We sell pool equipment to hotels, campsites and pool service firms, partly under our dealers' own names. Their staff clean pools before opening time. One person must fetch the cleaner from a store, put it in, and take it back dripping. We need a corded robotic pool cleaner with its own caddy, which also carries the mains supply, the cable and a hand remote. It works alone for a chosen time, and can be steered to a dirty spot from the poolside. It scrubs the floor and lower walls and keeps the dirt it picks up. Staff must empty it without tools, and dealers must be able to replace worn pieces.

Bathers may touch the water, so the voltage there stays at or below 30 V DC. The supply stands 3.5 m from the edge and plugs into an earthed outlet for CEE 7/7 plugs behind a 30 mA breaker.

The maker is a mid-sized appliance firm with plastics, metalworking, finishing and assembly departments. It has outside suppliers for castings, forgings, rubber, textiles, electronics, motors and standard parts.

| Target | Value |
|---|---|
| Volume | 4,000 sets a year |
| Pool | 25 x 12.5 m, 3 m deep |
| Wall cleaned | 1.5 m up |
| Flow | at least 18 m³/h |
| Dirt held | 3 litres, down to 100 µm |
| Scrubbed width | at least 240 mm |
| Speed | at least 10 m/min |
| Longest run | 6 h |
| Cleaner, W x L x H | at most 550 x 500 x 330 mm |
| Cleaner, dry | at most 10 kg |
| Set without cable | at most 18 kg |
| Set parked, W x L x H | at most 550 x 800 x 1,150 mm |
| Lifting load | 200 N |
| Mains | 230 V, 200 W |
| Surroundings | outdoors, wet, air to 55 °C |
| Sealing | cleaner IP68 at 3 m, supply IP54 |
| Factory cost | at most 600 euros |

**Design reasoning**

The cable comes first, because it fixes the power. With the supply 3.5 m back from the middle of a long side, the far corner is 17.7 m across the water and 3 m down, about 24 m in all. I take 30 m. With 24 V and 7.5 A at work, two cores of 2.5 mm² have 0.42 ohm there and back and lose 3.2 V. Cores of 1.5 mm² would lose 5.3 V, over a fifth of the supply, and the pump would slow with it. The thicker cores stay.

The power budget is 200 W at the plug. The pump takes 5.5 A and each drive 1 A, so 180 W at 24 V. A bought supply module of 93% efficiency draws 194 W for that.

**Scrubbing, driving and steering**

Steering needs the two sides driven separately. A motor for each of four roller halves would do it, but adds two gearmotors of 0.41 kg and two more shaft seals. I use one gearmotor a side and carry its drive to the front and rear rollers. The axles are 340 mm apart. Gears would need two idlers of about 56 mm each way, eight in all, running in sandy water. One bought T5 belt a side, 25 mm wide with 195 teeth, does the same. Two guide rollers press on its back and wrap it about 115 degrees round the drive wheel. Their eccentric pins tension it from outside.

The gearmotor gives 3 N m at 60 rpm. Wheels of 34 and 51 teeth turn that into 4.5 N m at 40 rpm, and on 110 mm foam that is 82 N a side. Both sides together could pull 164 N, about twice the cleaner's dry weight, so grip sets the limit and not torque. The speed is 13.8 m/min at full voltage and about 12 with the cable's loss.

At the 4.4 N m limit the belt pulls 163 N on the drive wheel's 27 mm radius. The motor's shaft should not carry that. The wheel runs in a 25 mm bush in the body and a sleeve in the side cover, and a lobed block with 0.4 mm of play passes on only the torque. The bush takes about half the pull, 78 N over 25 x 11.5 mm, or 0.3 MPa.

The foam is open-cell PVA sponge, which soaks full and gives no lift. Each half is 133 mm long. An 8 mm stainless axle carries both halves, with a support in the middle.

**Water through the cleaner**

18 m³/h is 5 litres a second. Through an 82 mm duct with a 14 mm hub it moves at 0.98 m/s. Allowing 5 kPa for filter and duct, the water needs 25 W. At 30% efficiency that is 83 W of shaft power, and a 63 mm brushed motor gives 0.34 N m at 2,800 rpm, 100 W. The cable's loss leaves 87 W at best. The impeller sits directly on the shaft, blowing upward, so the jet presses the cleaner down.

The filter is a 70 µm polyester bag above the base plate. A flat cloth over the same opening has 0.066 m² and would pass water at 76 mm/s. I let the bag rise in two humps, one on each side of the motors, and dip beneath them. That gives about 0.26 m² and 19 mm/s, and holds about 3.9 litres. Rubber flaps over the two inlets fall shut when the pump stops. The base plate comes off with two latches, and the bag's sponge hem peels out for washing.

**Keeping three shafts dry**

All three motors and the controller go into one box, so there is one lid to seal. At 3 m the pressure is 0.029 MPa. It pushes the lid on, and bends it between ribs 48 mm apart. Each strip sees 1.4 N/mm over 94 mm, which gives about 17 MPa in the rib. Glass-filled polypropylene (strength about 70 MPa) carries that and does not soak up water. Each motor is centred in a turned aluminium housing that also holds its lip seal, so shaft and seal share one axis. The housing's spigot stands in the water and carries the motor's heat out.

**Shell, body and the lift**

White and blue ASA stands sun and pool water. At 4,000 sets I choose injection moulding, since the bosses, seats and latches come with the shape. The cost aim asks for few moulds: one side cover, roller and drive wheel serve left and right alike. It also decides for brushed motors, which need simpler electronics than brushless ones.

The handle sits at the front, its grip about 132 mm ahead of the middle. The 200 N lift therefore passes almost wholly into the two front shell screws, 100 N each, in moulded bosses. Four rubber drain flaps in the side walls let water out during the lift.

**Wheeling it home**

The caddy needs nearly 6 m of tube. In 25 x 2 mm aluminium that is 2.2 kg. Steel of 25 x 1.5 mm would add about 2.7 kg and take the set from 16.2 to 18.9 kg, over the limit. So it is 6063, bent soft, aged and powder-coated. The large frames are bolted together with M6, which lets a dealer replace one.

The cleaner stands on two pairs of rails, at 145 and 112 mm from the middle. With the inner pair, both sides' foam would still have a rail under it 45 mm off centre. A small loop stops the cleaner in front and the uprights stop it behind. But more than 25 mm off centre its foam would miss one upright, and it could slide off onto someone's feet. So a loop of 12 mm tube, welded to the lower frame on each side, keeps it within 11 mm of the middle. The cable hangs on a fork that reaches forward above the cleaner. Its 45 N stays between the wheels and the front foot. The supply stands in a tray between the uprights and lifts out over the tray's back. Two posts, 110 mm high, support its back when the caddy is tilted.

The supply's case has no vents. Its module sits on a finned heat sink in the back wall and loses 14 W. I estimate 25 K over the air, so 80 °C in the hottest, which the module must be rated for.

Wet hands and rain would get into the remote at its seam, screws and strap eye. One flat gasket of silicone sponge, 1.5 mm thick and squeezed to 1 mm, shuts all three. The key mat is 0.3 mm too tall for its place, so the board presses it against the face round the keys.

**Building and opening it**

The motor box is finished and leak-tested by itself, then screwed between the body's side walls. The shell follows with its handle, then impeller and outlet, rollers and axles, wheels and belts, and the side covers. Screen, bag and base plate close the bottom. To take the motor box out, the lead's plug, base plate, side covers, belts and drive wheels come off first, but no shaft or lid seal is disturbed.

**Against the brief**

- Volume: not shown; tooling for some 30 moulded pieces has to be costed.
- Pool: 24 m of 30 from the middle of a long side, met; from a short side's middle √(28.5² + 6.25²) + 3 = 32 m, missed. The buyer must say where the outlet is, or the cable must grow. Tightness at 3 m (IP68) is to be tested.
- Wall: to be tested, and the main doubt. The jet presses with 5 x 0.98 = 4.9 N. With floats 40 mm long the cleaner would weigh about 5 N in water by estimate, and without help from suction the foam would need a friction of about 1. The two floats are therefore 162 mm long. The added 2 x 122 mm, of 10.9 cm² section, lift 2.5 N and leave about 2.5 N, so that a friction of 2.5 / 4.9 = 0.5 is enough with an empty bag; that leaves less grip on the floor. Sand of 2.65 kg per litre undoes it: 0.4 kg in the bag adds 0.4 x 9.81 x (1 - 1 / 2.65) = 2.4 N and asks for a friction of about 1 again, so the wall must be tried with sand in the bag too. Before release a narrower outlet must make the jet press about twice as hard. At 18 m³/h that takes about 7 W more in the water, so the impeller must reach 32 / 87 = 37% efficiency instead of 30%.
- Flow: not shown; 87 W is too near the estimated 83 W, so filter loss and impeller efficiency must be measured.
- Dirt: about 3.9 litres, met. The 70 µm cloth meets the fineness for what passes the bag, but four small air holes in the body's walls and two in the shell let a little water past it; fine gauze must cover them.
- Scrubbed width: 266 mm, met, but with a 48 mm gap in the middle that the next pass must cover.
- Speed: about 12 m/min, met by calculation.
- Six-hour run: to be tested for heat. For chosen time and steering, button and remote are drawn, their software isn't.
- Emptying and repair: latches and hem need no tools, and foam, belts, flaps and bearings are screwed, snapped or pushed on; met as drawn.
- Cleaner: 490 x 450 x 297 mm over foam and lead, met. Dry mass is estimated at 8.5 kg, to be weighed.
- Set: estimated at 16.2 kg, to be weighed. Parked, 536 x 684 x 1,007 mm over the side loops, met; the bulk of the hung cable is to be tested.
- Lifting load: 200 N, to be tested. The cleaner hangs tail down, so setting it on the rails takes a second hand.
- Mains: 230 V, met. At plain work 194 W of 200 by calculation, too near to call met; with both drives at rated torque, 1.5 A each, it would be 219 W. The controller then slows the pump until the cleaner draws no more than 7.6 A, or 7.6 x 24 / 0.93 = 196 W, just as near, which costs some flow and some of the jet's push. Both sums rest on the module's 93% and must be checked at the plug, and the 7.6 A lowered if need be. The water sees 24 V of at most 30, met if the module's data show safety isolation from the mains.
- Wet surroundings, the remote's tightness, 55 °C air and the supply's IP54: to be tested.
- Cost: not costed, so the 600 euros stay open. Shared left and right pieces, brushed motors and bought belts serve it.

Two more points stay open. The base plate clears the floor by only 11 mm, so a step's edge can ground it; if the buyer's pools have steps, the plate must rise. The supply, taken out and stood on the floor, tips at about 14 degrees by estimate; IEC 60335-1 asks for 10, to be tested, with longer heels if it fails.

design.py (build123d, millimetres) builds the pieces and their assembly, and ends with product, the parts list, where each made piece names the folder of its shop programs. Its other words: bodies: what moves as one, the first standing still; joins: how the copies of a body hold; joints: a tree, each at 0 in the pose drawn; after: joints that move first; loose: taken away before the rest moves; couples: gears, screws, belts and cables; cables: drawn only; order: each copy with the way it comes from, and how far; show: about six seconds of the product at work; slack: loose by nature, but captive; limbs: a latch, tab or flap that bends as part of its piece; carries: the load of its use; yearly: how many are made in a year; spec: the ratings, loads, sizes and flows of such a product; turn: leaves its place by turning; drives: what moves each axis. Part 1 of 4:

FILE: design.py
"""Corded robotic pool cleaner on its caddy, with supply, remote and floating cable."""

import functools
import math

from build123d import *


DRAFT = 0.6  # degrees on mouldings
WALL = 3  # shell, side covers, base plate and shelves
THIN = 2.5  # handle, outlet cover, wheels and cases
PILOT_SMALL, PILOT = 2.3, 2.8  # for tapping screws 2.9 and 3.5
CLEAR_SMALL, CLEAR, CLEAR_M4, CLEAR_M5, CLEAR_M6 = 3.4, 4, 4.5, 5.5, 6.6
BOSS_SMALL, BOSS = 6.4, 8

# The cleaner's own frame: x across, y to the rear, z up from the ground under its rollers.
# Pieces on a roller or drive axis have z along that axis, measured from the cleaner's middle.
WIDTH = 490
FOAM_D, FOAM_BORE, FOAM_FROM, FOAM_TO = 110, 75, 24, 157
ROLLER_Y, ROLLER_Z = 170, FOAM_D / 2  # the rear rollers are as the front ones
CORE_D, CORE_FROM, CORE_TO = 78, 11, 180.5
CORE_VENT_D, CORE_VENT_X, CORE_DRAIN_R = 6, 170, 27
SHAFT_D, SHAFT_FLAT = 8, 7  # axles and motor shafts
RUN = 0.3  # play of moulded bearings
STUB_D, HEX_AF, HEX_FROM = 14, 14, 156  # the wheels' hubs
AXLE_END, CHAMFER = 241.5, 0.7

# Tracks: one toothed belt a side. Its teeth and those of the wheels are T5 to ISO 17396
PITCH, TRACK_TEETH, TRACK_X, TRACK_W = 5, 195, 213, 25
TRACK_UNDER, TRACK_BACK = 0.42, 0.58  # from the pitch line to the root of the teeth, and to the back
TRACK_TOOTH = [(1.325, 0), (0.888, 1.2)]  # half width and depth
GROOVE, SKIM = [(1.55, 0), (1, 1.4)], 0.35
DRIVE_TEETH, ROLLER_TEETH, DRIVE_Z = 34, 51, 113
DRIVE_R, ROLLER_R = (n * PITCH / math.tau for n in (DRIVE_TEETH, ROLLER_TEETH))
TEETH_FROM, TEETH_TO = (TRACK_X + s * (TRACK_W + 1) / 2 for s in (-1, 1))
FLANGE_D, FLANGE_FROM, FLANGE_TO = 88, 195, 230.5
FLANGE_OUT = TEETH_TO + THIN  # where the flanges' screws bear
ROLLER_SCREW_R, DRIVE_SCREW_R, BAFFLE_D = 22, 17, 61
WHEEL_VENTS, ROLLER_VENT_R, ROLLER_VENT_D, DRIVE_VENT_R, DRIVE_VENT_D = 6, 31, 10, 19.5, 6  # the hollow wheels flood and drain just inside their rims
SLEEVE_D, SLEEVE_COLLAR, SLEEVE_LIP, SLEEVE_L, SLEEVE_KEY = 18, 22, 1.5, 8, 2.4
ROLLER_SLEEVE_X, DRIVE_SLEEVE_X = FLANGE_TO + 0.4, FLANGE_OUT + 0.4
SLEEVES = [(ROLLER_Y, ROLLER_Z, ROLLER_SLEEVE_X), (0, DRIVE_Z, DRIVE_SLEEVE_X), (-ROLLER_Y, ROLLER_Z, ROLLER_SLEEVE_X)]
BUSH_BORE, BUSH_D, BUSH_COLLAR, BUSH_LIP, BUSH_L = 25, 28, 35, 1.5, 11.5  # flanged bush to ISO 3547 for the drive wheel's hub
BUSH_X = TEETH_FROM - THIN - 0.4 - BUSH_LIP  # where its collar sits on the body
GUIDE_D, GUIDE_Y, PIN_D, PIN_THROW, PIN_HEAD, PIN_FOOT, PIN_TEETH = 32, 52, 17, 1.5, 21, 12.5, 12  # guide rollers on eccentric pins

# Side covers
COVER_FROM, COVER_FACE, COVER_UPPER_FACE = 231, WIDTH / 2, 240
COVER_BAND = [(ROLLER_Y, ROLLER_Z, 44.5), (-ROLLER_Y, ROLLER_Z, 44.5)]
COVER_GABLE = [(158, 62, 39), (0, DRIVE_Z, 35), (-158, 62, 39)]
POSTS = [(s * y, z) for y, z in ((92, 27), (85, 84)) for s in (1, -1)]
POST_D, WELL_D, POST_FLOOR, SOCKET_H = 14.2, 9.8, 3, 4

# Shell: rows of y, height of the crown, height and half width of the shoulder, height and half width of the rim
SHELL_ROWS = [(0, 260, 218, 190, 150, 224), (25, 257, 216, 190, 143, 225), (50, 245, 209, 191, 136, 226), (75, 224, 197, 192, 129, 228),
              (100, 198, 181, 193, 121, 229), (125, 171, 162, 192, 114, 230), (150, 144, 140, 190, 106, 231), (175, 116, 115, 187, 99, 232)]
SHELL_EDGE = [(8, 148.5), (158, 103.5), (185, 180)]  # the rim follows the side covers, and the lip leans forward
TURRET_D, TURRET_Z = 116, 261
BOOT_X, BOOT_D, BOOT_SEAT_Z, BOOT_NECK_Z, BOOT_TOP = 76, 17, 242, 248, 265
SHELL_SCREWS = [(x, y) for x in (150, -150) for y in (135, -135)]
BLEED_D, BLEED_ANGLES = 4, (30, 150)  # air leaves the turret and the handle as the cleaner sinks
TAPE_T, TAPE_GAP = 3, 2.2  # the seal between body and shell, and the room that it is squeezed into

# Handle, in its own plane: x across, y up its legs, z out of its front face
HANDLE_LEAN, HANDLE_AT = 36, (0, -97, 187)
HANDLE_OUTER = [(150, 0), (150, 31), (144, 64), (108, 78), (55, 84), (0, 84)]
HANDLE_INNER = [(118, 0), (118, 21), (113, 42), (90, 52), (45, 57), (0, 57)]
HANDLE_FRONT, HANDLE_BACK = 10, 26
HANDLE_SCREWS = [(-133, 21), (-88, 64), (0, 70.5), (88, 64), (133, 21)]
HANDLE_FOOT_X, HANDLE_SEAT, SHELL_SEAT = 134, 3, 4
NUT_APART, NUT_Z, NUT_ROOF, HANDLE_BLEEDS = 18, -8, 9.7, [(x * s, y) for x, y in ((25, 71), (132, 34)) for s in (1, -1)]
HANDLE_NUTS = [s * HANDLE_FOOT_X + k * NUT_APART / 2 for s in (-1, 1) for k in (-1, 1)]
EYE_X, EYE_ROOT, EYE_Y, EYE_TURN, EYE_STEM, EYE_NOTCH, EYE_T = 128, 50, 85, 30, 9, 24, 4
EYE_HALF, STOP_D, STOP_L = 5, 21, 12  # half the width of its ring, and the collar behind it
EYE_KEY, EYE_RIB, EYE_NECK, EYE_LAND, EYE_GATE = 10.5, 3.2, 13, (16, 19.5), 11.5  # its foot's flats, its stem where the handle holds it, and the cable's way in
HANDLE = Plane(HANDLE_AT, x_dir=(1, 0, 0), z_dir=(0, -math.cos(math.radians(HANDLE_LEAN)), -math.sin(math.radians(HANDLE_LEAN))))

# Body
BODY_X, BODY_IN_X, BODY_Y, BODY_IN_Y = 186, 182, 108, 103.8
BODY_FOOT, BODY_PARTING, SHELF_Y, EAR_R, EAR_X = 14, 124, 146, 30, 192
BODY_GATE_X = 24
DRAINS, DRAIN_D = [(72, 54), (-72, 54)], 30
SUPPORT_W, SUPPORT_BACK, SUPPORT_NOSE = 16, 110.8, 17
SUPPORT_BOLTS = [(x, z) for x in (14.5, -14.5) for z in (58, 104)]
SIDE_BLEED, END_BLEED = (0, 205), (0, 176)  # the air under the shell's skirt passes the walls at their highest points
LATCH_W, LATCH_Z, LATCH_BARB, LATCH_SWING, LATCH_T, LATCH_TOP = 40, 26, 2, 7, 2.4, 50
FLOAT_L, FLOAT_SECTION = 162, [(108.2, 127), (144, 127), (144, 143), (108.2, 172)]  # their length trims the flooded cleaner to about 2.5 N in water

# Motor box and its motors
BOX_X, BOX_Y, BOX_R, BOX_WALL, BOX_Z, BOX_TOP, BOX_FLANGE = 158, 47, 14, 4, 72, 188, 11
BOX_SCREWS, BOX_END, LID_BOSS, LID_PITCH = [(22, 86), (-22, 86)], 182.3, 13, 48
LID_SCREWS = [(LID_PITCH * k, s * (BOX_Y + 6.5)) for k in range(-3, 4) for s in (1, -1)] + [(s * (BOX_X + 6.5), y) for s in (1, -1) for y in (33, -33)]
GASKET_W, GASKET_T, GASKET_INSET, GASKET_GROOVE = 4, 3, 10.3, 2.4
LID_TOP = BOX_Z - GASKET_GROOVE
LID_Z = LID_TOP - BOX_WALL
SEAL_D, SEAL_W, SEAL_AT, PILOT_H = 16, 7, 3, 2.5  # lip seal 8 x 16 x 7, its place in a housing, and the height of the motors' pilots
HOUSING_H, HOUSING_KEY, HOUSING_SINK, HOUSING_BORE = 11, 6, 4, 12  # a seal housing's flange, its flats, its counterbores, and the shaft's way through it
PORT_L, PORT_CORD, PORT_GROOVE, PORT_PITCH, LOCKNUT_H = 7, 2, 3, 1.5, 7  # where a housing passes the box's wall: length, O-ring, thread and nut
PAD_X, CEILING = BOX_X - BOX_WALL - 0.7, BOX_TOP - BOX_WALL  # the flanges sit here
MOTOR_X, MOTOR_D, GEARBOX_L, MOTOR_L, MOTOR_PILOT, MOTOR_PCD = PAD_X - HOUSING_H, 36, 39.5, 57, 22, 28
DRIVE_FLANGE, DRIVE_FLATS, DRIVE_THREAD, DRIVE_SPIGOT = 40, 34, 20, 28.5
COUPLING_FROM, COUPLING_TO, COUPLING_PLAY = 171.8, 181.3, 0.04  # the box goes in between the body's walls with its couplings on
LOBES, LOBE_W, LOBE_ROOT, LOBE_TIP, LOBE_PLAY = 6, 4.2, 6.6, 9, 0.4
PUMP_Z, PUMP_D, PUMP_L, PUMP_PILOT, PUMP_PCD = CEILING - HOUSING_H, 63, 92, 25, 50
PUMP_FLANGE, PUMP_FLATS, PUMP_THREAD, PUMP_SPIGOT, PUMP_CUP = 63, 58, 32, 35, 18
IMPELLER_D, IMPELLER_FROM, IMPELLER_TO, BLADE_Z, BLADE_PITCH, BLADE_T, BLADES = 78, 225, 242, 234, 16, 2.4, 3
DUCT_D, DUCT_FROM, VANES, OUTLET_D, OUTLET_TOP, OUTLET_RIBS, OUTLET_SCREW_R = 82, 224, 5, 112, 270, 12, 50
BOARD_T, BOARD_HOLE, BOARD_CORNER, PLUG_PITCH, SUPPLY_PITCH = 1.6, 3.2, 2, 3.96, 5.08
SUPPLY_PLUG, PUMP_PLUG, LEFT_PLUG, RIGHT_PLUG = (-33, -10), (-33, 9), (-10, -30), (-10, 30)
CONTROLLER_L, CONTROLLER_W, CONTROLLER_X, CONTROLLER_Z = 78, 72, -75, 172
CONTROLLER_HOLES = [(x, y) for x in (35, -35) for y in (30, -30)]

# Filter
SCREEN_T, SCREEN_L, SCREEN_Y, SCREEN_Z, SCREEN_TOP, SCREEN_R = 2, 320, 62, 54, 150, 16
MESH, MESH_PITCH = 10, 15
SCREEN_SCREWS = [(x, y) for x in (105, -105) for y in (22.5, -22.5)]
LIP_X, LIP_Y, LIP_TOP, HEM_T, HEM_W, HEM_SQUEEZE = 168, 98, 30, 4, 12, 1.4
BAG_T, BAG_R, BAG_HEM, BAG_TOP, BAG_DIP = 0.5, 14, 16, 164, 40
WIRE_D, WIRE_X, WIRE_R, WIRE_FOOT = 4, 157, 15, 15
WIRE_Y, WIRE_TOP = LIP_Y - BAG_R, BAG_TOP - WIRE_D / 2
INLET_X, INLET_L, INLET_W, INLET_Z = 78, 130, 32, 20
FLAP_T, FLAP_L, FLAP_FRONT, FLAP_BACK, BAR_W, BAR_T = 1.5, 138, -20, 33, 10, 1.5
FLAP_SQUEEZED, FLAP_HOLE = 1.25, 6.6
FLAP_SCREWS, FLAP_ROOT, FLAP_LIFT = [(x, 26) for x in (-55, 55)], 17, 25

# Caddy, in the product's frame
TUBE_D, TUBE_R, SADDLE_D = 25, 50, 14
TUBE_WALL, LIGHT_WALL = 2, 1.5
RAIL_X, INNER_X, RAIL_Z = 145, 112, 151
FRONT_Y, FOOT_Y, UPRIGHT_Y, UPRIGHT_TOP = -240, -215, 250, 601
FOOT_END, FOOT_BOLTS = 183, (-110, 155)  # the foot runs back under the cleaner
LOOP_FROM, KNEE_Z, LOOP_LEAN, LOOP_L, LOOP_BOLTS, LOOP_HOLE = 494, 648, 26, 385, (511, 578), 307
CROSSBAR_D, CROSSBAR_AT, COPE_R = 16, 47, 11.5
HANGER_ELBOW, HANGER_END, HANGER_RISE, HANGER_L, HANGER_BOLTS = 45, 155, 28.5, 358, (106, 137)
KEEPER_D, KEEPER_WALL, KEEPER_X, KEEPER_TOP, KEEPER_R, KEEPER_HOLE = 12, 1.5, 89, 213, 30, 12.2
SIDE_X, SIDE_Y, SIDE_HALF, SIDE_RISE = 262, 22, 102, 84  # loops of the same tube beside the cleaner, which leave it 11 mm of play each way
WHEEL_D, WHEEL_W, WHEEL_HUB, WHEEL_X, WHEEL_Y, WHEEL_AXLE = 175, 26, 32, 181, 272, 12
BRACKET_T, BRACKET_FROM, BRACKET_TO = 4, 110, UPRIGHT_Y - TUBE_R  # they trail from the rails
TRAY_T, TRAY_Z, TRAY_Y, TRAY_D, TRAY_SIDE, TRAY_BOLTS = 3, 319, 301, 131, 56, (-22, -46)
TRAY_LIP, TRAY_RIM, TRAY_STEP, TRAY_NOTCH, TRAY_CORNER = 100, 18, 62, 63, 5  # the notch in its back sets the supply sideways by its heat sink
TRAY_BACK, TRAY_POST_FROM, TRAY_POST_TO = 110, 91, 110  # two posts reach above the supply's centre of mass, and hold it when the caddy is tilted
CLEANER_X = 0

# Supply and remote: x across, y up, z out of the face toward the viewer
CASE_X, CASE_Y, CASE_HALF, CASE_EDGE, GRIP_HALF, FOOT_H = 7, 313, 48, 17, 15, 3
CASE_OUTLINE = [(87, 22, 22), (69, 112, 40), (0, 30, 145), (-69, 112, 40), (-87, 22, 22)]
GRIP_OUTLINE = [(66, 150, 24), (51, 208, 35), (-20, 148, 100), (-92, 226, 16), (-20, 115, -100), (29, 196, -13)]
CASE_SCREWS, GRIP_SCREWS, CASE_JOINT = [(x, y) for x in (83, -83) for y in (28, 112)], [(-25, 231), (52, 216), (65, 173)], -30
FEET_X, FRONT_FEET, REAR_FEET, HEEL_W, HEEL_H, HEEL_L = 70, 20, 46, 20, 18, 52  # the rear feet stand on two heels, behind the weight of module and heat sink
CASE_BEAD, CORD_D, CORD_GAP, CORD_GROOVE = 2, 2, 1.4, 3  # the seam's bead
MODULE_L, MODULE_W, MODULE_H, MODULE_Y, MODULE_BASE = 102, 51, 32, 60, 4  # the standard 2 x 4 inch size
MODULE_HOLES = [(x, y) for x in (47.6, -47.6) for y in (22.2, -22.2)]
SINK_L, SINK_W, SINK_BASE, SINK_FIN, SINK_FINS, FIN_T = 120, 82, 9, 23, 13, 2.4  # heat sink behind the case
SINK_SCREWS, EARTH_AT, SINK_THREAD, SINK_DRILLED = [(x, y) for x in (-44, 0, 44) for y in (31.5, -31.5)], (-21, 30.5), 5.8, 7
SINK_Z = -CASE_HALF - CORD_GAP
PANEL_L, PANEL_W, PANEL_Y, PANEL_Z = 84, 44, 124, -34
PANEL_HOLES = [(x, y) for x in (38, -38) for y in (18, -18)]
LAMPS, PANEL_PLUG = [(x, 14) for x in (-12, 0, 12)], (-20, -16)
BUTTON_D, SOCKET_D, SWITCH_D, PIPE_D, MAINS_D = 12, 20, 20, 3, 6.5
SWITCH_AT, BUTTON_AT, SOCKET_AT, MAINS_AT = (-62, 118), (76, 75), (62, 118), (-76, 75)
REMOTE_W, REMOTE_L, REMOTE_HALF, REMOTE_WALL, REMOTE_X, REMOTE_Z = 36, 130, 10, 2, 14, 824
REMOTE_SCREWS, REMOTE_EYE = [(0, 44), (0, -50)], 57
REMOTE_BOARD_L, REMOTE_BOARD_W, REMOTE_BOARD_Y, REMOTE_BOARD_Z = 84, 31, -3, -2
REMOTE_SEAL_T, REMOTE_GAP, KEYPAD_SQUEEZE = 1.5, 1, 0.3  # the seam's gasket, the room that it is squeezed into, and what the key mat is too tall
KEYS, KEY_D = [(0, 27), (7, 18), (-7, 18), (0, 9)], 7

# Floating cable: three hanks, each as centre, half axes, first and last height and slope along x; and the ties round them
CABLE_D, LEAD_D = 14, 9
HANKS, HANK_TURNS = [(651, -125, 199, 205, 9, 34, 0), (591, -121, 201, 190, 27, 59, 0.05), (577, -83, 203, 180, 63, 87, 0.06)], 10
CABLE_TIES = [[(565, -319, 24), (565, -324, 57), (570, -279, 95), (576, -234, 102), (618, -206, 119)],
              [(710, -332, 3), (710, -333, 27), (711, -303, 49)], [(739, -325, 28), (769, -409, 25), (796, -490, 16)]]


# Features that many pieces share


def lean(length, angle=DRAFT):
    """How far a drafted face moves over a length."""
    return abs(length) * math.tan(math.radians(angle))


def polar(r, angle):
    return r * math.cos(math.radians(angle)), r * math.sin(math.radians(angle))


def corners(x, y, r):
    """The four corner circles of a rounded rectangle with these half sizes."""
    return [(a * (x - r), b * (y - r), r) for a, b in ((1, -1), (1, 1), (-1, 1), (-1, -1))]


def wraps(circles):
    """For each circle (x, y, r) of an outline that runs anticlockwise round them, the angles at which it arrives and leaves. r is negative in a hollow."""
    ways = [math.degrees(math.atan2(b[1] - a[1], b[0] - a[0]) - math.acos((a[2] - b[2]) / math.dist(a[:2], b[:2]))) for a, b in zip(circles, circles[1:] + circles[:1])]
    return [(a, a + (b - a) % 360 if c[2] > 0 else a - (a - b) % 360) for c, a, b in zip(circles, ways[-1:] + ways, ways)]


def outline(circles, inset=0, z=0):
    """Arcs and tangents round the circles, set in by inset, at height z."""
    arcs = [[Vector(x, y, z) + Vector(*polar(r - inset, t)) for t in (a, (a + b) / 2, b)] for (x, y, r), (a, b) in zip(circles, wraps(circles))]
    return Wire([e for p, q in zip(arcs, arcs[1:] + arcs[:1]) for e in (Edge.make_three_point_arc(*p), Edge.make_line(p[2], q[0]))])


def shifted(points, by, closed=False):
    """A chain of corners moved to its left; by is one distance, or one for each corner."""
    moved, n = [], len(points)
    for k, (x, y) in enumerate(points):
        legs = [(points[j % n], points[(j + 1) % n]) for j in (k - 1, k) if closed or 0 <= j < n - 1]
        left = [Vector(a[1] - b[1], b[0] - a[0]).normalized() for a, b in legs]
        way = (left[0] + left[-1]) * ((by[k] if isinstance(by, list) else by) / (1 + left[0].dot(left[-1])))
        moved.append((x + way.X, y + way.Y))
    return moved


def curve(points):
    """A smooth cubic curve that the points steer."""
    return Edge.make_bspline(points, [0] * 3 + list(range(len(points) - 2)) + [len(points) - 3] * 3, 3)


def mirrored(half):
    return half + [(-p[0], *p[1:]) for p in half[::-1] if p[0]]


def block(circles, z0, z1, inset=0, draft=DRAFT, edge=0):
    """The outline drawn from z0 to z1 with draft, its far edge rounded."""
    solid = Solid.make_loft([outline(circles, inset, z0), outline(circles, inset + lean(z1 - z0, draft), z1)], ruled=True)
    return solid.fillet(edge, solid.edges().group_by(Axis.Z)[-1 if z1 > z0 else 0]) if edge else solid


def pad(circles, z0, z1, inset=0, draft=DRAFT, edge=0, mode=Mode.ADD):
    add(block(circles, z0, z1, inset, draft, edge), mode=mode)


def pocket(circles, z0, z1, inset=0, draft=DRAFT, edge=0):
    pad(circles, z0, z1, inset, draft, edge, Mode.SUBTRACT)


def frame(circles, z0, z1, outer, inner, draft=DRAFT, mode=Mode.ADD):
    """A wall along the outline between two insets, drawn from z0 to z1 with draft."""
    add(block(circles, z0, z1, outer, draft) - block(circles, z0, z1, inner, -draft), mode=mode)


def prism(points, z0, z1, draft=DRAFT, mode=Mode.ADD):
    """An anticlockwise polygon drawn from z0 to z1 with draft."""
    a, b = ([(x, y, z) for x, y in shifted(points, lean(z - z0, draft), True)] for z in (z0, z1))
    add(Solid(Shell([Face(Wire.make_polygon(face)) for face in [a, b, *((a[k - 1], a[k], b[k], b[k - 1]) for k in range(len(a)))]])), mode=mode)


def turned(profile, mode=Mode.ADD):
    """A profile of (radius, z) corners, revolved about z."""
    add(Solid.revolve(Face(Wire.make_polygon([(r, 0, z) for r, z in profile])), 360, Axis.Z), mode=mode)


def boss(d, z0, z1, draft=DRAFT, mode=Mode.ADD):
    """A round boss, d across at its root z0."""
    turned([(0, z0), (d / 2, z0), (d / 2 - lean(z1 - z0, draft), z1), (0, z1)], mode)


def bore(d, z0, z1, draft=0):
    """A hole, d across at its mouth z0."""
    boss(d, z0, z1, draft, Mode.SUBTRACT)


def pilot(d, mouth, floor):
    """The cored hole of a tapping screw, d across where the screw grips."""
    bore(d + 0.1, mouth, floor, 0.55)


def rib(a, b, t, z0, z1, draft=DRAFT, mode=Mode.ADD):
    """A rib from a to b, t thick at its root z0."""
    side = Vector(b[1] - a[1], a[0] - b[0]).normalized() * (t / 2)
    prism([(p[0] + s * side.X, p[1] + s * side.Y) for p, s in ((a, 1), (b, 1), (b, -1), (a, -1))], z0, z1, draft, mode)


def flatted(play, z, flats=1):
    """The outline of a hole for an 8 mm shaft with a flat toward +y, or with two flats."""
    r, flat = SHAFT_D / 2 + play, SHAFT_FLAT - SHAFT_D / 2 + play
    x = math.sqrt(r * r - flat * flat)
    if flats == 1:
        return Wire([Edge.make_three_point_arc((-x, flat, z), (0, -r, z), (x, flat, z)), Edge.make_line((x, flat, z), (-x, flat, z))])
    return Wire([edge for s in (1, -1) for edge in (Edge.make_three_point_arc((s * x, -s * flat, z), (s * r, 0, z), (s * x, s * flat, z)), Edge.make_line((s * x, s * flat, z), (-s * x, s * flat, z)))])


def flat_bore(mouth, floor):
    """A cored hole for such a shaft; it fits at its floor."""
    add(Solid.make_loft([flatted(0.02 + lean(z - floor, 0.55), z) for z in (mouth, floor)], ruled=True), mode=Mode.SUBTRACT)


def oblong(x0, x1, half):
    return [(x0, -half), (x1, -half), (x1, half), (x0, half)]


def hexagon(across):
    return [polar(across / math.sqrt(3), 60 * k) for k in range(6)]


RIGHT = Location(Plane.YZ)  # z runs out of the cleaner's right side
LEFT = Rot(0, 0, 180) * RIGHT
SIDES = (LEFT, RIGHT)
FLIP = Rot(0, 180, 0)


# The track's way: over the drive wheel, under a guide roller on each side of it, and round both roller wheels


def track_wheels(guide_z):
    guide = -GUIDE_D / 2 - TRACK_BACK
    return [(0, DRIVE_Z, DRIVE_R), (-GUIDE_Y, guide_z, guide), (-ROLLER_Y, ROLLER_Z, ROLLER_R), (ROLLER_Y, ROLLER_Z, ROLLER_R), (GUIDE_Y, guide_z, guide)]


def track_legs(wheels):
    """For each wheel, the length of track on it and the straight run after it."""
    return [(math.radians(b - a) * p[2], math.sqrt(math.dist(p[:2], q[:2]) ** 2 - (p[2] - q[2]) ** 2)) for p, q, (a, b) in zip(wheels, wheels[1:] + wheels[:1], wraps(wheels))]


def taut_guide_z():
    """The height of the guide rollers at which the track is taut."""
    z = DRIVE_Z
    for _ in range(20):
        z += (sum(map(sum, track_legs(track_wheels(z)))) - TRACK_TEETH * PITCH) / 2
    return z


GUIDE_Z = taut_guide_z()
TRACK_WHEELS = track_wheels(GUIDE_Z)
PINS = [Pos(s * (GUIDE_Y - PIN_THROW), GUIDE_Z) * Rot(0, 0, 90 - 90 * s) for s in (1, -1)]  # turned from here, a side's two pins take up 4 mm of track or give 1.5


# The cleaner's outside


@functools.cache
def hood(wall=0):
    """The shell's outer form, or the room that lies a wall inside it."""
    rows = [(-r[0], *r[1:]) for r in SHELL_ROWS[:0:-1]] + SHELL_ROWS
    nets = []
    for y, crown, shoulder, x, rim, w in rows:
        side = lambda f: (w + (x - w) * f, rim + (shoulder - rim) * f)
        top = lambda f: (x * f, crown - (crown - shoulder) * f * f)
        nets.append(mirrored([(w + 3, rim - 30), (w + 2, rim - 15), (w + 1, rim), side(0.3), side(0.7), side(1), top(0.88), top(0.65), top(0.33), top(0)]))
    sections = []
    for k, (row, net) in enumerate(zip(rows, nets)):
        a, b = max(k - 1, 0), min(k + 1, len(rows) - 1)
        inward = [(Vector(*q) - Vector(*p)).normalized() for p, q in zip(net, shifted(net, 1))]
        slopes = [n.dot(Vector(*q) - Vector(*p)) / (rows[b][0] - rows[a][0]) for n, p, q in zip(inward, nets[a], nets[b])]
        points = [(x, row[0], z) for x, z in shifted(net, [wall * math.hypot(1, s) for s in slopes])]
        sections.append(Wire([curve(points), Edge.make_line(points[-1], points[0])]))
    return Solid.make_loft(sections)


def shell_trim():
    """All that lies above the shell's rim and between its lips."""
    edge = mirrored(SHELL_EDGE[::-1])[::-1]
    section = Face(Wire.make_polygon([(-WIDTH, y, z) for y, z in [(edge[0][0], 400), *edge, (edge[-1][0], 400)]]))
    return Solid.extrude(section, (2 * WIDTH, 0, 0))


def handle_seat(x, grow=0, sink=0):
    """The upright room over one foot of the handle, grown sideways and sunk."""
    front, back = (HANDLE.from_local_coords((0, 0, z)).Y for z in (HANDLE_FRONT + 5.5, -HANDLE_BACK))
    half = (HANDLE_OUTER[0][0] - HANDLE_INNER[0][0]) / 2
    column = block(corners(half + 2.2, (back - front) / 2 + 2.2, 3), 240, 160, -grow, 1).moved(Pos(x, (front + back) / 2))
    return column.split(Plane(HANDLE.origin - HANDLE.y_dir * sink, z_dir=HANDLE.y_dir))


HANDLE_BOLTS = [Location(HANDLE) * Pos(x, -SHELL_SEAT, NUT_Z) * Rot(90, 0, 0) for x in HANDLE_NUTS]
BLEEDS = [polar(OUTLET_SCREW_R, angle) for angle in BLEED_ANGLES]


def make_shell(drilled=True):
    r = TURRET_D / 2
    with BuildPart() as inside:  # what hangs under the skin
        for x in (-HANDLE_FOOT_X, HANDLE_FOOT_X):
            add(handle_seat(x, THIN + 0.3, SHELL_SEAT) & block(corners(WIDTH, WIDTH, 5), 240, 160))
        with Locations(*SHELL_SCREWS):
            boss(BOSS + 0.6, 175, BODY_PARTING + WALL)
        with Locations((BOOT_X, 0)):
            boss(BOOT_D + 5.4, BOOT_TOP, BOOT_SEAT_Z)
        add(hood(WALL / 2), mode=Mode.INTERSECT)
    with BuildPart() as shell:
        add(hood())
        add(shell_trim(), mode=Mode.INTERSECT)
        turned([(0, TURRET_Z - 32), (r + 9, TURRET_Z - 32), (r + 1, TURRET_Z - 2), (r - 1, TURRET_Z), (0, TURRET_Z)])  # turret of the outlet
        add(hood(WALL), mode=Mode.SUBTRACT)
        turned([(0, TURRET_Z - 38), (r + 7.7, TURRET_Z - 38), (r - 2.2, TURRET_Z - WALL), (0, TURRET_Z - WALL)], Mode.SUBTRACT)
        add(inside.part)
        bore(DUCT_D + 6, TURRET_Z + 1, TURRET_Z - WALL - 1, 1)
        with PolarLocations(OUTLET_SCREW_R, 3, 90):
            boss(BOSS_SMALL, TURRET_Z - 1, TURRET_Z - 12)
            pilot(PILOT_SMALL, TURRET_Z, TURRET_Z - 10)
        with Locations(*BLEEDS):
            bore(BLEED_D, TURRET_Z, TURRET_Z - WALL, 1)
        with Locations(*SHELL_SCREWS):
            pilot(PILOT, BODY_PARTING + WALL, 149)
        with Locations((BOOT_X, 0)):
            for end in (BOOT_SEAT_Z, BOOT_TOP):
                bore(BOOT_D - 0.15, BOOT_NECK_Z, end, -DRAFT)
        for x in (-HANDLE_FOOT_X, HANDLE_FOOT_X):
            add(handle_seat(x), mode=Mode.SUBTRACT)
        if drilled:
            with Locations(*HANDLE_BOLTS):
                bore(CLEAR_M5, 1, -SHELL_SEAT - 1)
    return shell.part


def handle_bar(depth, edge, wall=0):
    """One half of the handle as a solid, or the room inside it."""
    def section(z):
        inset = wall + lean(z, 1.5)
        outer, inner = ([(x, max(y, 0) + (wall and HANDLE_SEAT) * (y == 0) + lean(z) * (y == 0), z) for x, y in shifted(mirrored(side), by)] for side, by in ((HANDLE_OUTER, inset), (HANDLE_INNER, -inset)))
        return Wire([curve(outer), Edge.make_line(outer[-1], inner[-1]), curve(inner[::-1]), Edge.make_line(inner[0], outer[0])])

    solid = Solid.make_loft([section(0), section(depth - math.copysign(wall, depth))], ruled=True)
    return solid.fillet(edge - wall, solid.edges().group_by(Axis.Z)[-1 if depth > 0 else 0].sort_by(SortBy.LENGTH)[-2:])


EYE_NOTCHES = [(EYE_ROOT, EYE_STEM, 3), (EYE_ROOT + 9, EYE_NECK, EYE_NOTCH - 9)]  # start, diameter and length


def handle_half(depth, edge):
    """Skin, and the seat of the cable eye, that both halves of the handle have."""
    add(handle_bar(depth, edge))
    add(handle_bar(depth, edge, THIN), mode=Mode.SUBTRACT)
    rib((EYE_X - 7.5, EYE_ROOT + 1.1), (EYE_X + 7.5, EYE_ROOT + 1.1), 2.2, depth - math.copysign(1.5, depth), 0)  # between the cable eye's collars
    for s in (-1, 1):  # cheeks that keep it from turning
        rib((EYE_X + s * (EYE_KEY / 2 + 1), EYE_ROOT - 3), (EYE_X + s * (EYE_KEY / 2 + 1), EYE_ROOT + 1), 1.9, depth - math.copysign(1.5, depth), 0)
    for y, d, length in EYE_NOTCHES:
        with Locations(Pos(EYE_X, y, 0) * Rot(-90, 0, 0)):
            bore(d, 0, length)


def make_handle_front():
    with BuildPart() as half:
        handle_half(HANDLE_FRONT, 4)
        for x in HANDLE_NUTS:  # fingers that shut the nuts' pockets
            rib((x - 3, 6), (x + 3, 6), 2, HANDLE_FRONT - 1.5, NUT_Z + 4.8)
        with Locations(*HANDLE_SCREWS):
            boss(10, HANDLE_FRONT - 1, 0)
            bore(6.4, HANDLE_FRONT, HANDLE_SEAT, 1)
            bore(CLEAR_SMALL, HANDLE_SEAT, 0)
    return half.part


def make_handle_back(drilled=True):
    back = 1.5 - HANDLE_BACK
    with BuildPart() as pockets:  # each holds an M5 nut between the skin, a cheek, a floor and a roof
        for x in (-HANDLE_FOOT_X, HANDLE_FOOT_X):
            rib((x - 15, NUT_ROOF + 1), (x + 15, NUT_ROOF + 1), 2.2, back, 0)
            for s in (-1, 1):
                rib((x + s * (NUT_APART / 2 - 5), 1.5), (x + s * (NUT_APART / 2 - 5), NUT_ROOF + 1), 1.9, back, 0)
                rib((x + s * NUT_APART / 2, 1.5), (x + s * NUT_APART / 2, NUT_ROOF + 1), 1.8, back, NUT_Z - 4.8)
        add(handle_bar(-HANDLE_BACK, 10, THIN / 2), mode=Mode.INTERSECT)
    with BuildPart() as half:
        handle_half(-HANDLE_BACK, 10)
        add(pockets.part)
        with Locations(*HANDLE_SCREWS):
            boss(BOSS_SMALL + 0.3, back, 0)
            pilot(PILOT_SMALL, 0, THIN - HANDLE_BACK)
        with Locations(*HANDLE_BLEEDS):
            bore(BLEED_D, -HANDLE_BACK, THIN - HANDLE_BACK, 1)
        if drilled:
            with Locations(*[Pos(x, 0, NUT_Z) * Rot(-90, 0, 0) for x in HANDLE_NUTS]):
                bore(CLEAR_M5, -1, NUT_ROOF + 3)
    return half.part


def make_cable_eye():
    """Open ring that the floating cable is pushed into; its stem is trapped between the handle's halves."""
    r, end, s, neck = CABLE_D / 2 + 1.5, EYE_Y - EYE_ROOT, EYE_STEM / 2, EYE_NECK / 2
    with BuildPart() as eye:
        half = [(r + 0.3, 3.5), (r + 1, EYE_HALF), (r + EYE_T - 0.7, EYE_HALF), (r + EYE_T - 0.1, EYE_HALF - 1)]
        turned([(r, 0), *half, (r + EYE_T, 0), *[(x, -z) for x, z in half[::-1]]])
        for side in (1, -1):  # the gate, which faces the middle of the handle
            rib((0, 0), (-2 * r, 0), EYE_GATE, 0, side * EYE_NECK, -2, Mode.SUBTRACT)
        with Locations(Rot(90, 0, 0)):
            turned([(0, r + 2), (s, r + 2), (neck, r + EYE_T + 2), (neck, EYE_LAND[1] + 1), (s, end - 4.5), (s, end - 3.7), (s + 1.3, end - 3.65), (s + 1.3, end - 2.25), (s, end - 2.2), (s, end), (0, end)])
            prism(hexagon(EYE_KEY), end, end + 2, 0)
        with Locations(Pos(), FLIP):  # the stem is cored to a cross, but for a land in the handle's skin
            for a, b in ((r + EYE_T, EYE_LAND[0]), (EYE_LAND[1], end - 3.8), (end - 2.15, end - 0.05)):
                for x0, x1 in ((EYE_RIB / 2, neck + 1), (-neck - 1, -EYE_RIB / 2)):
                    prism([(x0, -b), (x1, -b), (x1, -a), (x0, -a)], neck + 0.1, EYE_RIB / 2, mode=Mode.SUBTRACT)
    return eye.part


def make_cable_boot():
    """Sits on the motor lead, and is pushed into the shell from outside."""
    r, lead, bead = BOOT_D / 2, LEAD_D / 2 + 0.1, BOOT_SEAT_Z + 13
    with BuildPart() as boot:
        turned([(r - 2.6, BOOT_SEAT_Z - 2.5), (r - 0.6, BOOT_SEAT_Z - 2.5), (r + 0.7, BOOT_SEAT_Z - 0.5), (r + 0.75, BOOT_SEAT_Z), (r, BOOT_SEAT_Z), (r - lean(bead - BOOT_SEAT_Z), bead), (r + 0.4, bead + 0.4), (r + 0.4, bead + 1),
                (lead + 1.2, BOOT_TOP), (lead, BOOT_TOP)])
    return boot.part


def make_side_cover():
    with BuildPart() as cover:
        pad(COVER_BAND, COVER_FROM, COVER_FACE, draft=5, edge=9)
        pad(COVER_GABLE, COVER_FROM, COVER_UPPER_FACE, draft=8, edge=7)
        pocket(COVER_BAND, COVER_FROM, COVER_FACE - WALL, WALL, 5, 6)
        pocket(COVER_GABLE, COVER_FROM, COVER_UPPER_FACE - WALL, WALL, 8, 4)
        for (y, z, seat), floor in zip(SLEEVES, (COVER_FACE, COVER_UPPER_FACE, COVER_FACE)):
            with Locations((y, z)):  # socket of a bearing sleeve
                boss(SLEEVE_COLLAR + 0.6, floor - 1, seat + SLEEVE_LIP)
                bore(SLEEVE_D, seat + SLEEVE_LIP, floor - WALL, DRAFT)
                rib((0, SLEEVE_D / 2 - 1), (0, SLEEVE_COLLAR / 2 + 1), SLEEVE_KEY + 0.4, seat + SLEEVE_LIP, seat + SLEEVE_LIP + 4, mode=Mode.SUBTRACT)
        with Locations(*POSTS):  # hollow posts with the bolts at their bottom
            boss(POST_D, COVER_FACE - 1, BODY_X)
            bore(WELL_D, COVER_FACE, BODY_X + POST_FLOOR, DRAFT)
            bore(CLEAR_M4, BODY_X + POST_FLOOR, BODY_X)
        with Locations(*PINS):  # the heads of the guide pins turn here
            bore(PIN_HEAD + RUN, COVER_UPPER_FACE - WALL, COVER_UPPER_FACE, 1)
    return cover.part


def make_outlet_cover():
    """Flanged duct with radial ribs and three rings that keep fingers out."""
    r, foot = DUCT_D / 2 + 1, TURRET_Z + 2
    with BuildPart() as cover:
        turned([(r + 0.2, foot), (OUTLET_D / 2, foot), (OUTLET_D / 2 - 0.06, foot + THIN), (r + THIN + 0.3, foot + THIN), (r + THIN, OUTLET_TOP - 0.6), (r + THIN - 0.6, OUTLET_TOP), (r + 0.4, OUTLET_TOP)])
        with PolarLocations(0, OUTLET_RIBS):
            rib((6, 0), (r + 1, 0), 1.8, foot, OUTLET_TOP - 1)
        for ring in (7, 22, 32.5):
            turned([(ring - 1, foot), (ring + 1, foot), (ring + 0.8, OUTLET_TOP - 2), (ring - 0.8, OUTLET_TOP - 2)])
        with PolarLocations(OUTLET_SCREW_R, 3, 90):
            bore(CLEAR_SMALL, foot + THIN, foot)
        with Locations(*BLEEDS):
            bore(BLEED_D, foot + THIN, foot, 1)
    return cover.part


def make_foam_sleeve():
    """Open-cell PVA sponge: it soaks full, and gives no lift."""
    with BuildPart() as sleeve:
        with BuildSketch(Plane.XY.offset(FOAM_FROM)):
            Circle(FOAM_D / 2)
            Circle(FOAM_BORE / 2, mode=Mode.SUBTRACT)  # stretched over the core
        extrude(amount=FOAM_TO - FOAM_FROM)
    return sleeve.part


CORE_VENTS = [Pos(0, 0, CORE_VENT_X) * Rot(0, 0, angle) * RIGHT * Pos(0, 0, CORE_D / 2) for angle in (30, 150, 270)]


def make_roller_core(drilled=True):
    r = CORE_D / 2
    with BuildPart() as core:
        boss(CORE_D, CORE_FROM, CORE_TO, 0.55)
        with PolarLocations(0, 6, 30):  # ribs that drive the foam
            rib((r - 7, 0), (r + 1.2, 0), 3.6, CORE_FROM, FOAM_TO, 0.52)
        bore(CORE_D - 2 * THIN, CORE_FROM, CORE_TO - THIN, 0.55)
        prism(hexagon(HEX_AF + 5.6), CORE_TO - 1, HEX_FROM - 1)
        with PolarLocations(0, 6):
            rib((10, 0), (r - 3.2, 0), 1.8, CORE_TO - 1, HEX_FROM + 2)
        prism(hexagon(HEX_AF + 0.2), CORE_TO, HEX_FROM - 1, mode=Mode.SUBTRACT)
        with PolarLocations(CORE_DRAIN_R, 6, 30):  # the core floods and drains here
            bore(10, CORE_TO, CORE_TO - THIN)
        if drilled:
            with Locations(*CORE_VENTS):  # the last air leaves here as it rolls
                bore(CORE_VENT_D, 0, -6)
    return core.part


def make_core_cap():
    """Closes the core's inner end and runs on the axle."""
    r, seat, hole, face = CORE_D / 2, CORE_D / 2 - THIN + 0.04, (SHAFT_D + RUN) / 2, CORE_FROM - THIN
    with BuildPart() as cap:
        turned([(hole + 0.5, face), (r - 0.06, face), (r, CORE_FROM), (seat, CORE_FROM), (seat - lean(9, 0.55), CORE_FROM + 9), (seat - 0.7, CORE_FROM + 10), (seat - 2, CORE_FROM + 10),
                (seat - 2.2, CORE_FROM), (hole + 2.7, CORE_FROM), (hole + 2.5, CORE_FROM + 12), (hole + lean(12), CORE_FROM + 12), (hole, CORE_FROM), (hole + lean(2), face + 0.5)])
        with PolarLocations(CORE_DRAIN_R, 6):
            bore(10, CORE_FROM, face)
    return cap.part


def wall_y(z, inner=False):
    """The body's front or rear wall at a height."""
    return BODY_IN_Y + lean(z - BODY_PARTING, 0.55) if inner else BODY_Y - lean(z - BODY_PARTING, 0.55)


def wall_x(z):
    """The inside of the body's side wall at a height."""
    return BODY_IN_X + lean(z - BODY_PARTING, 0.55)


SUPPORT_DIMPLES = [Location(Plane((y + u, z + v, 0), z_dir=(u, v, 0))) for y, z, (u, v) in ((ROLLER_Y, ROLLER_Z, polar(SUPPORT_NOSE, 3)), (157, 113, polar(7, 60)))]
DIMPLE_D, DIMPLE_DEPTH = 6, 0.6


def make_central_support(drilled=True):
    """Carries the axle's middle. x runs from the wall to the roller."""
    side = [(ROLLER_Y, ROLLER_Z, SUPPORT_NOSE), (157, 113, 7), (113, 116, 4), (113, 46, 4)]
    half, low, high = SUPPORT_W / 2, 40, 121
    with BuildPart() as support:
        for s in (1, -1):
            pad(side, 0, s * half, draft=1)
            pocket(side, s * half, s * 1.5, THIN, 1)
            with Locations((ROLLER_Y, ROLLER_Z)):
                boss(SHAFT_D + 6, 0, s * half)
            prism([(180.5, 62), (188, 62), (167.5, 108), (163, 108)], 0, s * 1.5, 1)  # bead on its nose
            prism([(BODY_Y - 2, low), (SUPPORT_BACK + lean(14.5), low), (SUPPORT_BACK + lean(14.5), high), (BODY_Y - 2, high)], 0, s * 20)  # foot
        prism([(BODY_Y - 5, 30), (wall_y(30), 30), (wall_y(BODY_PARTING), BODY_PARTING), (BODY_Y - 5, BODY_PARTING)], -25, 25, 0, Mode.SUBTRACT)
        with Locations((ROLLER_Y, ROLLER_Z)):
            turned([(0, -half), (4.6, -half), (4.14, 0.5 - half), (4.06, 0), (4.14, half - 0.5), (4.6, half), (0, half)], Mode.SUBTRACT)
        with Locations(*[Pos(0, z, x) * Rot(0, 90, 0) for x, z in SUPPORT_BOLTS]):
            bore(CLEAR_M4, BODY_Y - 3, SUPPORT_BACK + 1)
        if drilled:
            with Locations(*SUPPORT_DIMPLES):  # at each end of the bead
                turned([(0, 2), (DIMPLE_D / 2, 2), (DIMPLE_D / 2, -DIMPLE_DEPTH), (0, -DIMPLE_DEPTH - lean(DIMPLE_D / 2, 31))], Mode.SUBTRACT)
    return support.part


def under_shell(gap):
    """The room that lies a gap inside the shell and the seats of the handle."""
    return hood(WALL + gap) - [handle_seat(x, THIN + 0.3 + gap, SHELL_SEAT + gap) for x in (-HANDLE_FOOT_X, HANDLE_FOOT_X)]


def face_teeth(r0, r1, mode=Mode.ADD):
    """The ridges by which a guide pin's foot locks in the body's wall."""
    section = Face(Wire.make_polygon([(r0, y, BODY_X + z) for y, z in ((-0.7, 0), (-0.1, -0.7), (0.1, -0.7), (0.7, 0))]))
    with PolarLocations(0, PIN_TEETH):
        add(Solid.extrude(section, (r1 - r0, 0, 0)), mode=mode)


def make_body(drilled=True):
    """Open-bottomed frame: its side walls reach out to the axles, and the shell closes its top."""
    side = [(ROLLER_Y, ROLLER_Z, EAR_R), (144, BODY_PARTING + 3, 12), (75, 225, 12), (-75, 225, 12), (-144, BODY_PARTING + 3, 12), (-ROLLER_Y, ROLLER_Z, EAR_R), (-104, BODY_FOOT + 5, 5), (104, BODY_FOOT + 5, 5)]
    ear = [(ROLLER_Y, ROLLER_Z, EAR_R - 0.4), (148, 112, 11), (118, 118, 5), (112, 23, 5)]
    long, floor = BODY_IN_X + 2, BODY_PARTING + WALL
    with BuildPart() as walls:
        with Locations(*SIDES):
            pad(side, BODY_IN_X, BODY_X, draft=1)
            for s in (1, -1):  # rim of each ear
                rim = [(s * y, z, r) for y, z, r in ear][::s]
                pad(rim, BODY_X, EAR_X, draft=1)
                pocket(rim, EAR_X, BODY_X, THIN, 1)
        for end in (BODY_FOOT, 200):
            pad(corners(long + 0.8, BODY_Y, 2), BODY_PARTING, end, draft=0.55)
        with Locations((0, 0, BODY_PARTING + WALL / 2)):
            Box(2 * long, 2 * SHELF_Y, WALL)  # shelves of the floats
        for end in (0, 250):
            pocket(corners(BODY_IN_X, BODY_IN_Y, 4), BODY_PARTING, end, draft=-0.55)
        for s in (1, -1):
            for z0, z1 in ((BODY_PARTING, 0), (floor, 250)):
                y = wall_y(z0)
                prism([(-wall_x(z0), s * y), (wall_x(z0), s * y), (wall_x(z0), s * 210), (-wall_x(z0), s * 210)][::s], z0, z1, -0.55, Mode.SUBTRACT)
    with BuildPart() as body:
        add(walls.part)
        add(Solid.make_box(400, 328, 150, Plane((-200, -164, floor - 2))) - under_shell(TAPE_GAP), mode=Mode.SUBTRACT)
        with Locations(*SIDES):
            with Locations(*POSTS):  # sockets of the side cover's posts
                boss(POST_D + 3.4, BODY_X, BODY_X + SOCKET_H, 1)
                turned([(0, BODY_X), (POST_D / 2 - 0.4, BODY_X), (POST_D / 2, BODY_X + SOCKET_H), (0, BODY_X + SOCKET_H)], Mode.SUBTRACT)
                bore(CLEAR_M4, BODY_X, BODY_IN_X - 1, 1)
            with Locations((ROLLER_Y, ROLLER_Z), (-ROLLER_Y, ROLLER_Z)):
                bore(STUB_D + 4.5, BODY_X, BODY_IN_X - 1, 1)
            with Locations(*PINS):
                bore(CLEAR_M4, BODY_X, BODY_IN_X - 1, 1)
                face_teeth(3.1, PIN_FOOT / 2, Mode.SUBTRACT)
            with Locations((0, DRIVE_Z)):  # seat of the drive wheel's bush
                r, seat = BUSH_D / 2 - 0.04, BUSH_X + BUSH_LIP - BUSH_L
                boss(BUSH_COLLAR - 0.5, BODY_X, BUSH_X, 1)
                turned([(0, BODY_IN_X - 1), (r - 1.1, BODY_IN_X - 1), (r - 1, seat - 0.3), (r, seat - 0.3), (r, BUSH_X - 0.6), (r + 0.5, BUSH_X), (0, BUSH_X)], Mode.SUBTRACT)
            with Locations(*BOX_SCREWS):
                bore(CLEAR, BODY_X, BODY_IN_X - 1, 1)
            with Locations(SIDE_BLEED):
                bore(BLEED_D, BODY_X, BODY_IN_X - 1, 1)
            with Locations(*DRAINS):
                bore(4, BODY_X, BODY_IN_X - 1, 1)
                with PolarLocations(8.5, 3, 90):
                    bore(8, BODY_X, BODY_IN_X - 1, 1)
            with Locations((0, LATCH_Z + 3.5)):
                pocket(corners(LATCH_W / 2 + 2, 4, 1), BODY_X, BODY_IN_X - 1, draft=1)
        with Locations(*SHELL_SCREWS):
            bore(CLEAR, floor, BODY_PARTING)
        if drilled:
            with Locations(*[Pos(x, 0, z) * Rot(90, 0, 0) for x, z in (*SUPPORT_BOLTS, END_BLEED)]):
                bore(CLEAR_M4, BODY_Y + 1, -BODY_Y - 1)
    return body.part


def make_shell_seal():
    """Foam tape along the top of the body's walls, so that the pump draws only through the bag."""
    with BuildPart() as tape:
        frame(corners(BODY_IN_X, BODY_IN_Y, 4), BODY_PARTING + 20, 250, -3.8, -0.9, 0)
        add(under_shell(TAPE_GAP - TAPE_T), mode=Mode.INTERSECT)
        add(under_shell(TAPE_GAP), mode=Mode.SUBTRACT)
    return tape.part


# Wheels and tracks


def pulley_d(teeth):
    return teeth * PITCH / math.pi - 2 * TRACK_UNDER


def toothed(teeth, skimmed):
    """A T5 pulley's rim with a groove on +x. It is moulded with draft, and its tips are then skimmed to the standard's diameter."""
    r = pulley_d(teeth) / 2
    half = [(GROOVE[0][0] + 0.15, -SKIM), GROOVE[1]]
    groove = [(-w, d) for w, d in half] + half[::-1]
    prism([polar(r - d, 360 * k / teeth + math.degrees(w / r)) for k in range(teeth) for w, d in groove], TEETH_FROM, TEETH_TO, 0.55)
    if skimmed:
        boss(2 * r, TEETH_FROM, TEETH_TO, 0, Mode.INTERSECT)


def flange_boss():
    """Stands on a wheel's web, is cored from behind, and takes a screw of the outer flange."""
    boss(BOSS_SMALL + 0.2, TEETH_FROM, TEETH_TO)
    pilot(PILOT_SMALL, TEETH_TO, TRACK_X)
    bore(3.4, TEETH_FROM - THIN, TRACK_X - 1.5, DRAFT)


def make_roller_wheel(skimmed=True):
    r, web, hub, hole = FLANGE_D / 2, TEETH_FROM, STUB_D / 2, (SHAFT_D + RUN) / 2
    end = ROLLER_SLEEVE_X + SLEEVE_L
    with BuildPart() as wheel:
        toothed(ROLLER_TEETH, skimmed)
        bore(2 * ROLLER_R - 8.6, TEETH_TO, web, DRAFT)
        turned([(0, web - THIN), (r - 2.6, web - THIN), (r - 2.4, FLANGE_FROM), (r - 0.8, FLANGE_FROM), (r - 0.1, FLANGE_FROM + 1), (r, web), (0, web)])  # dished flange
        turned([(0, CORE_TO + 0.3), (hub + 1, CORE_TO + 0.3), (hub + 1.2, web - THIN), (hub + 0.9, web), (hub + 0.6, TEETH_TO), (hub + lean(end - TEETH_TO) / 2, TEETH_TO), (hub - 0.08, end - 0.6), (hub - 0.6, end), (0, end)])
        prism(hexagon(HEX_AF - 0.1), CORE_TO + 0.3, HEX_FROM)  # drives the core
        with PolarLocations(0, 3):
            rib((hub, 0), (ROLLER_R - 3.6, 0), 2, web, TEETH_TO - 2)
        with PolarLocations(ROLLER_SCREW_R, 3):
            flange_boss()
        turned([(0, HEX_FROM), (hole + lean(web - HEX_FROM, 0.55), HEX_FROM), (hole, web), (hole + lean(end - web, 0.55), end), (0, end)], Mode.SUBTRACT)
    return wheel.part

def make_wheel_flange():
    r, hole = FLANGE_D / 2, STUB_D / 2 + 0.2
    with BuildPart() as disc:
        turned([(hole, TEETH_TO), (r, TEETH_TO), (r - 0.06, FLANGE_TO - 0.8), (r - 0.8, FLANGE_TO), (r - 2.4, FLANGE_TO), (r - 2.6, FLANGE_OUT), (hole + 3.2, FLANGE_OUT), (hole + 3, FLANGE_TO), (hole + 0.1, FLANGE_TO)])
        with PolarLocations(ROLLER_SCREW_R, 3):
            bore(CLEAR_SMALL, FLANGE_OUT, TEETH_TO)
        with PolarLocations(ROLLER_VENT_R, WHEEL_VENTS, 30):
            bore(ROLLER_VENT_D, FLANGE_OUT, TEETH_TO)
    return disc.part


def lobed():
    """The corners of the coupling block's outline."""
    root = math.sqrt(LOBE_ROOT**2 - LOBE_W**2 / 4)
    lobe = [Vector(x, s * LOBE_W / 2) for x, s in ((root, -1), (LOBE_TIP, -1), (LOBE_TIP, 1), (root, 1))]
    return [tuple(corner.rotate(Axis.Z, 360 * k / LOBES))[:2] for k in range(LOBES) for corner in lobe]


def make_drive_wheel(skimmed=True):
    """Its hub runs in the body's wall and goes over the coupling block; its stub runs in the side cover."""
    web, end, stub, hub = TEETH_FROM - THIN, DRIVE_SLEEVE_X + SLEEVE_L - 0.4, STUB_D / 2, BUSH_BORE / 2 - 0.06
    with BuildPart() as wheel:
        toothed(DRIVE_TEETH, skimmed)
        bore(2 * DRIVE_R - 8.6, TEETH_TO, TEETH_FROM, DRAFT)
        boss(BAFFLE_D, TEETH_FROM, web, 1)
        turned([(0, COUPLING_FROM), (hub - 0.9, COUPLING_FROM), (hub - lean(web - COUPLING_FROM - 0.8, 0.55), COUPLING_FROM + 0.8), (hub, web), (0, web)])
        prism(shifted(lobed(), -LOBE_PLAY, True), COUPLING_FROM, web, 0.55, Mode.SUBTRACT)
        boss(9, web, COUPLING_TO + 0.5)  # keeps the coupling block on its shaft
        bore(4.6, COUPLING_TO + 0.5, web, DRAFT)
        turned([(0, TEETH_FROM), (stub + 0.5, TEETH_FROM), (stub + 0.1, TEETH_TO), (stub - 0.05, end - 0.6), (stub - 0.6, end), (0, end)])
        with PolarLocations(0, 3, 90):
            rib((stub - 1, 0), (DRIVE_R - 3.6, 0), 2, TEETH_FROM, TEETH_TO - 2)
        bore(9, end, TEETH_FROM, DRAFT)
        with PolarLocations(DRIVE_SCREW_R, 3, 90):
            flange_boss()
    return wheel.part


def make_baffle_plate():
    """Keeps the track on the drive wheel."""
    hole = STUB_D / 2 + 0.25
    with BuildPart() as plate:
        turned([(hole, TEETH_TO), (BAFFLE_D / 2, TEETH_TO), (BAFFLE_D / 2 - 0.06, FLANGE_OUT), (hole + 0.1, FLANGE_OUT)])
        with PolarLocations(DRIVE_SCREW_R, 3, 90):
            bore(CLEAR_SMALL, FLANGE_OUT, TEETH_TO)
        with PolarLocations(DRIVE_VENT_R, WHEEL_VENTS):
            bore(DRIVE_VENT_D, FLANGE_OUT, TEETH_TO)
    return plate.part


def track_point(s, depth):
    """The point s along the track's pitch line from the top of the drive wheel, depth inside it."""
    legs = track_legs(TRACK_WHEELS)
    s = (s + legs[0][0] / 2) % (TRACK_TEETH * PITCH)
    for (x, y, r), (a, _), (arc, straight) in zip(TRACK_WHEELS, wraps(TRACK_WHEELS), legs):
        if s <= arc + straight + 0.01:
            at = a + math.degrees(min(s, arc) / r)
            return Vector(x, y) + Vector(*polar(r - depth, at)) + Vector(*polar(max(s - arc, 0), at + 90))
        s -= arc + straight


def make_track():
    """Takes the drive to both rollers of its side."""
    tooth = [(-w, d) for w, d in TRACK_TOOTH] + TRACK_TOOTH[::-1]
    inside = Wire.make_polygon([track_point((k + 0.5) * PITCH + w, TRACK_UNDER + d) for k in range(TRACK_TEETH) for w, d in tooth])
    with BuildPart() as track:
        extrude(Face(outline(TRACK_WHEELS, -TRACK_BACK), [inside]), amount=TRACK_W / 2, both=True)
    return track.part


PIN_COLLAR, PIN_FLOOR, PIN_DRAFT, PIN_FLAT = COVER_UPPER_FACE - WALL, BODY_X + 4, 0.7, 9.8


def make_guide_pin():
    """Its journal lies beside its bolt: turned by the slot in its head, it tensions the track, and its foot's ridges lock it."""
    with BuildPart() as pin:
        boss(PIN_HEAD, PIN_COLLAR, COVER_UPPER_FACE, 1)
        prism(oblong(-PIN_HEAD, -PIN_FLAT, PIN_HEAD), COVER_UPPER_FACE, PIN_COLLAR, 1, Mode.SUBTRACT)  # flat for the gate
        with Locations((PIN_THROW, 0)):
            boss(PIN_D, PIN_COLLAR, BODY_X + 1.5, PIN_DRAFT)
            bore(PIN_D - 4.4, COVER_UPPER_FACE, PIN_FLOOR, PIN_DRAFT)
        boss(PIN_FOOT, BODY_X + 1.5, BODY_X, 1)
        face_teeth(3.2, PIN_FOOT / 2 - 0.2)
        bore(CLEAR_M4, BODY_X, PIN_FLOOR, 1)
        rib((0, -PIN_HEAD), (0, PIN_HEAD), 2.4, COVER_UPPER_FACE, COVER_UPPER_FACE - 1.5, 3, Mode.SUBTRACT)
    return pin.part


def make_guide_roller():
    """Runs on the track's back, and wraps it round the drive wheel."""
    start, end, r = BODY_X + 0.4, PIN_COLLAR - 0.4, GUIDE_D / 2
    hole = lambda z: (PIN_D + RUN) / 2 - lean(PIN_COLLAR - z, PIN_DRAFT)
    with BuildPart() as roller:
        for z in (start, end):
            boss(PIN_D + 4.6, TRACK_X, z, PIN_DRAFT)
        for z in (TEETH_FROM, TEETH_TO):
            boss(GUIDE_D, TRACK_X, z, PIN_DRAFT)
            web = TRACK_X + math.copysign(1.1, z - TRACK_X)
            turned([(PIN_D / 2 + 2.3 - lean(web - TRACK_X, PIN_DRAFT), web), (r - 2.3, web), (r - 2.3 + lean(z - web, 1), z), (PIN_D / 2 + 2.3 - lean(z - TRACK_X, PIN_DRAFT), z)], Mode.SUBTRACT)
        turned([(0, start), (hole(start), start), (hole(end - 0.5), end - 0.5), (hole(end) + 0.4, end), (0, end)], Mode.SUBTRACT)
    return roller.part


def make_bearing_sleeve():
    hole, r = (STUB_D + RUN) / 2 + 0.05, SLEEVE_D / 2 + 0.03
    with BuildPart() as sleeve:
        turned([(hole + 0.5, 0), (SLEEVE_COLLAR / 2 - 0.04, 0), (SLEEVE_COLLAR / 2, SLEEVE_LIP), (r, SLEEVE_LIP), (r - lean(SLEEVE_L - SLEEVE_LIP - 0.6), SLEEVE_L - 0.6), (r - 0.5, SLEEVE_L), (hole + lean(SLEEVE_L), SLEEVE_L), (hole, 0.5)])
        rib((0, r - 1), (0, SLEEVE_COLLAR / 2 - 0.3), SLEEVE_KEY, SLEEVE_LIP, SLEEVE_LIP + 3.5)  # key
    return sleeve.part


def round_bar(d, z0, z1, edge=CHAMFER):
    turned([(0, z0), (d / 2 - edge, z0), (d / 2, z0 + edge), (d / 2, z1 - edge), (d / 2 - edge, z1), (0, z1)])


def shaft_flat(z0, z1, flats=1):
    with PolarLocations(0, flats), Locations((0, SHAFT_FLAT, (z0 + z1) / 2)):
        Box(2 * SHAFT_D, SHAFT_D, z1 - z0, mode=Mode.SUBTRACT)


def make_roller_axle():
    with BuildPart() as axle:
        round_bar(SHAFT_D, -AXLE_END, AXLE_END)
    return axle.part
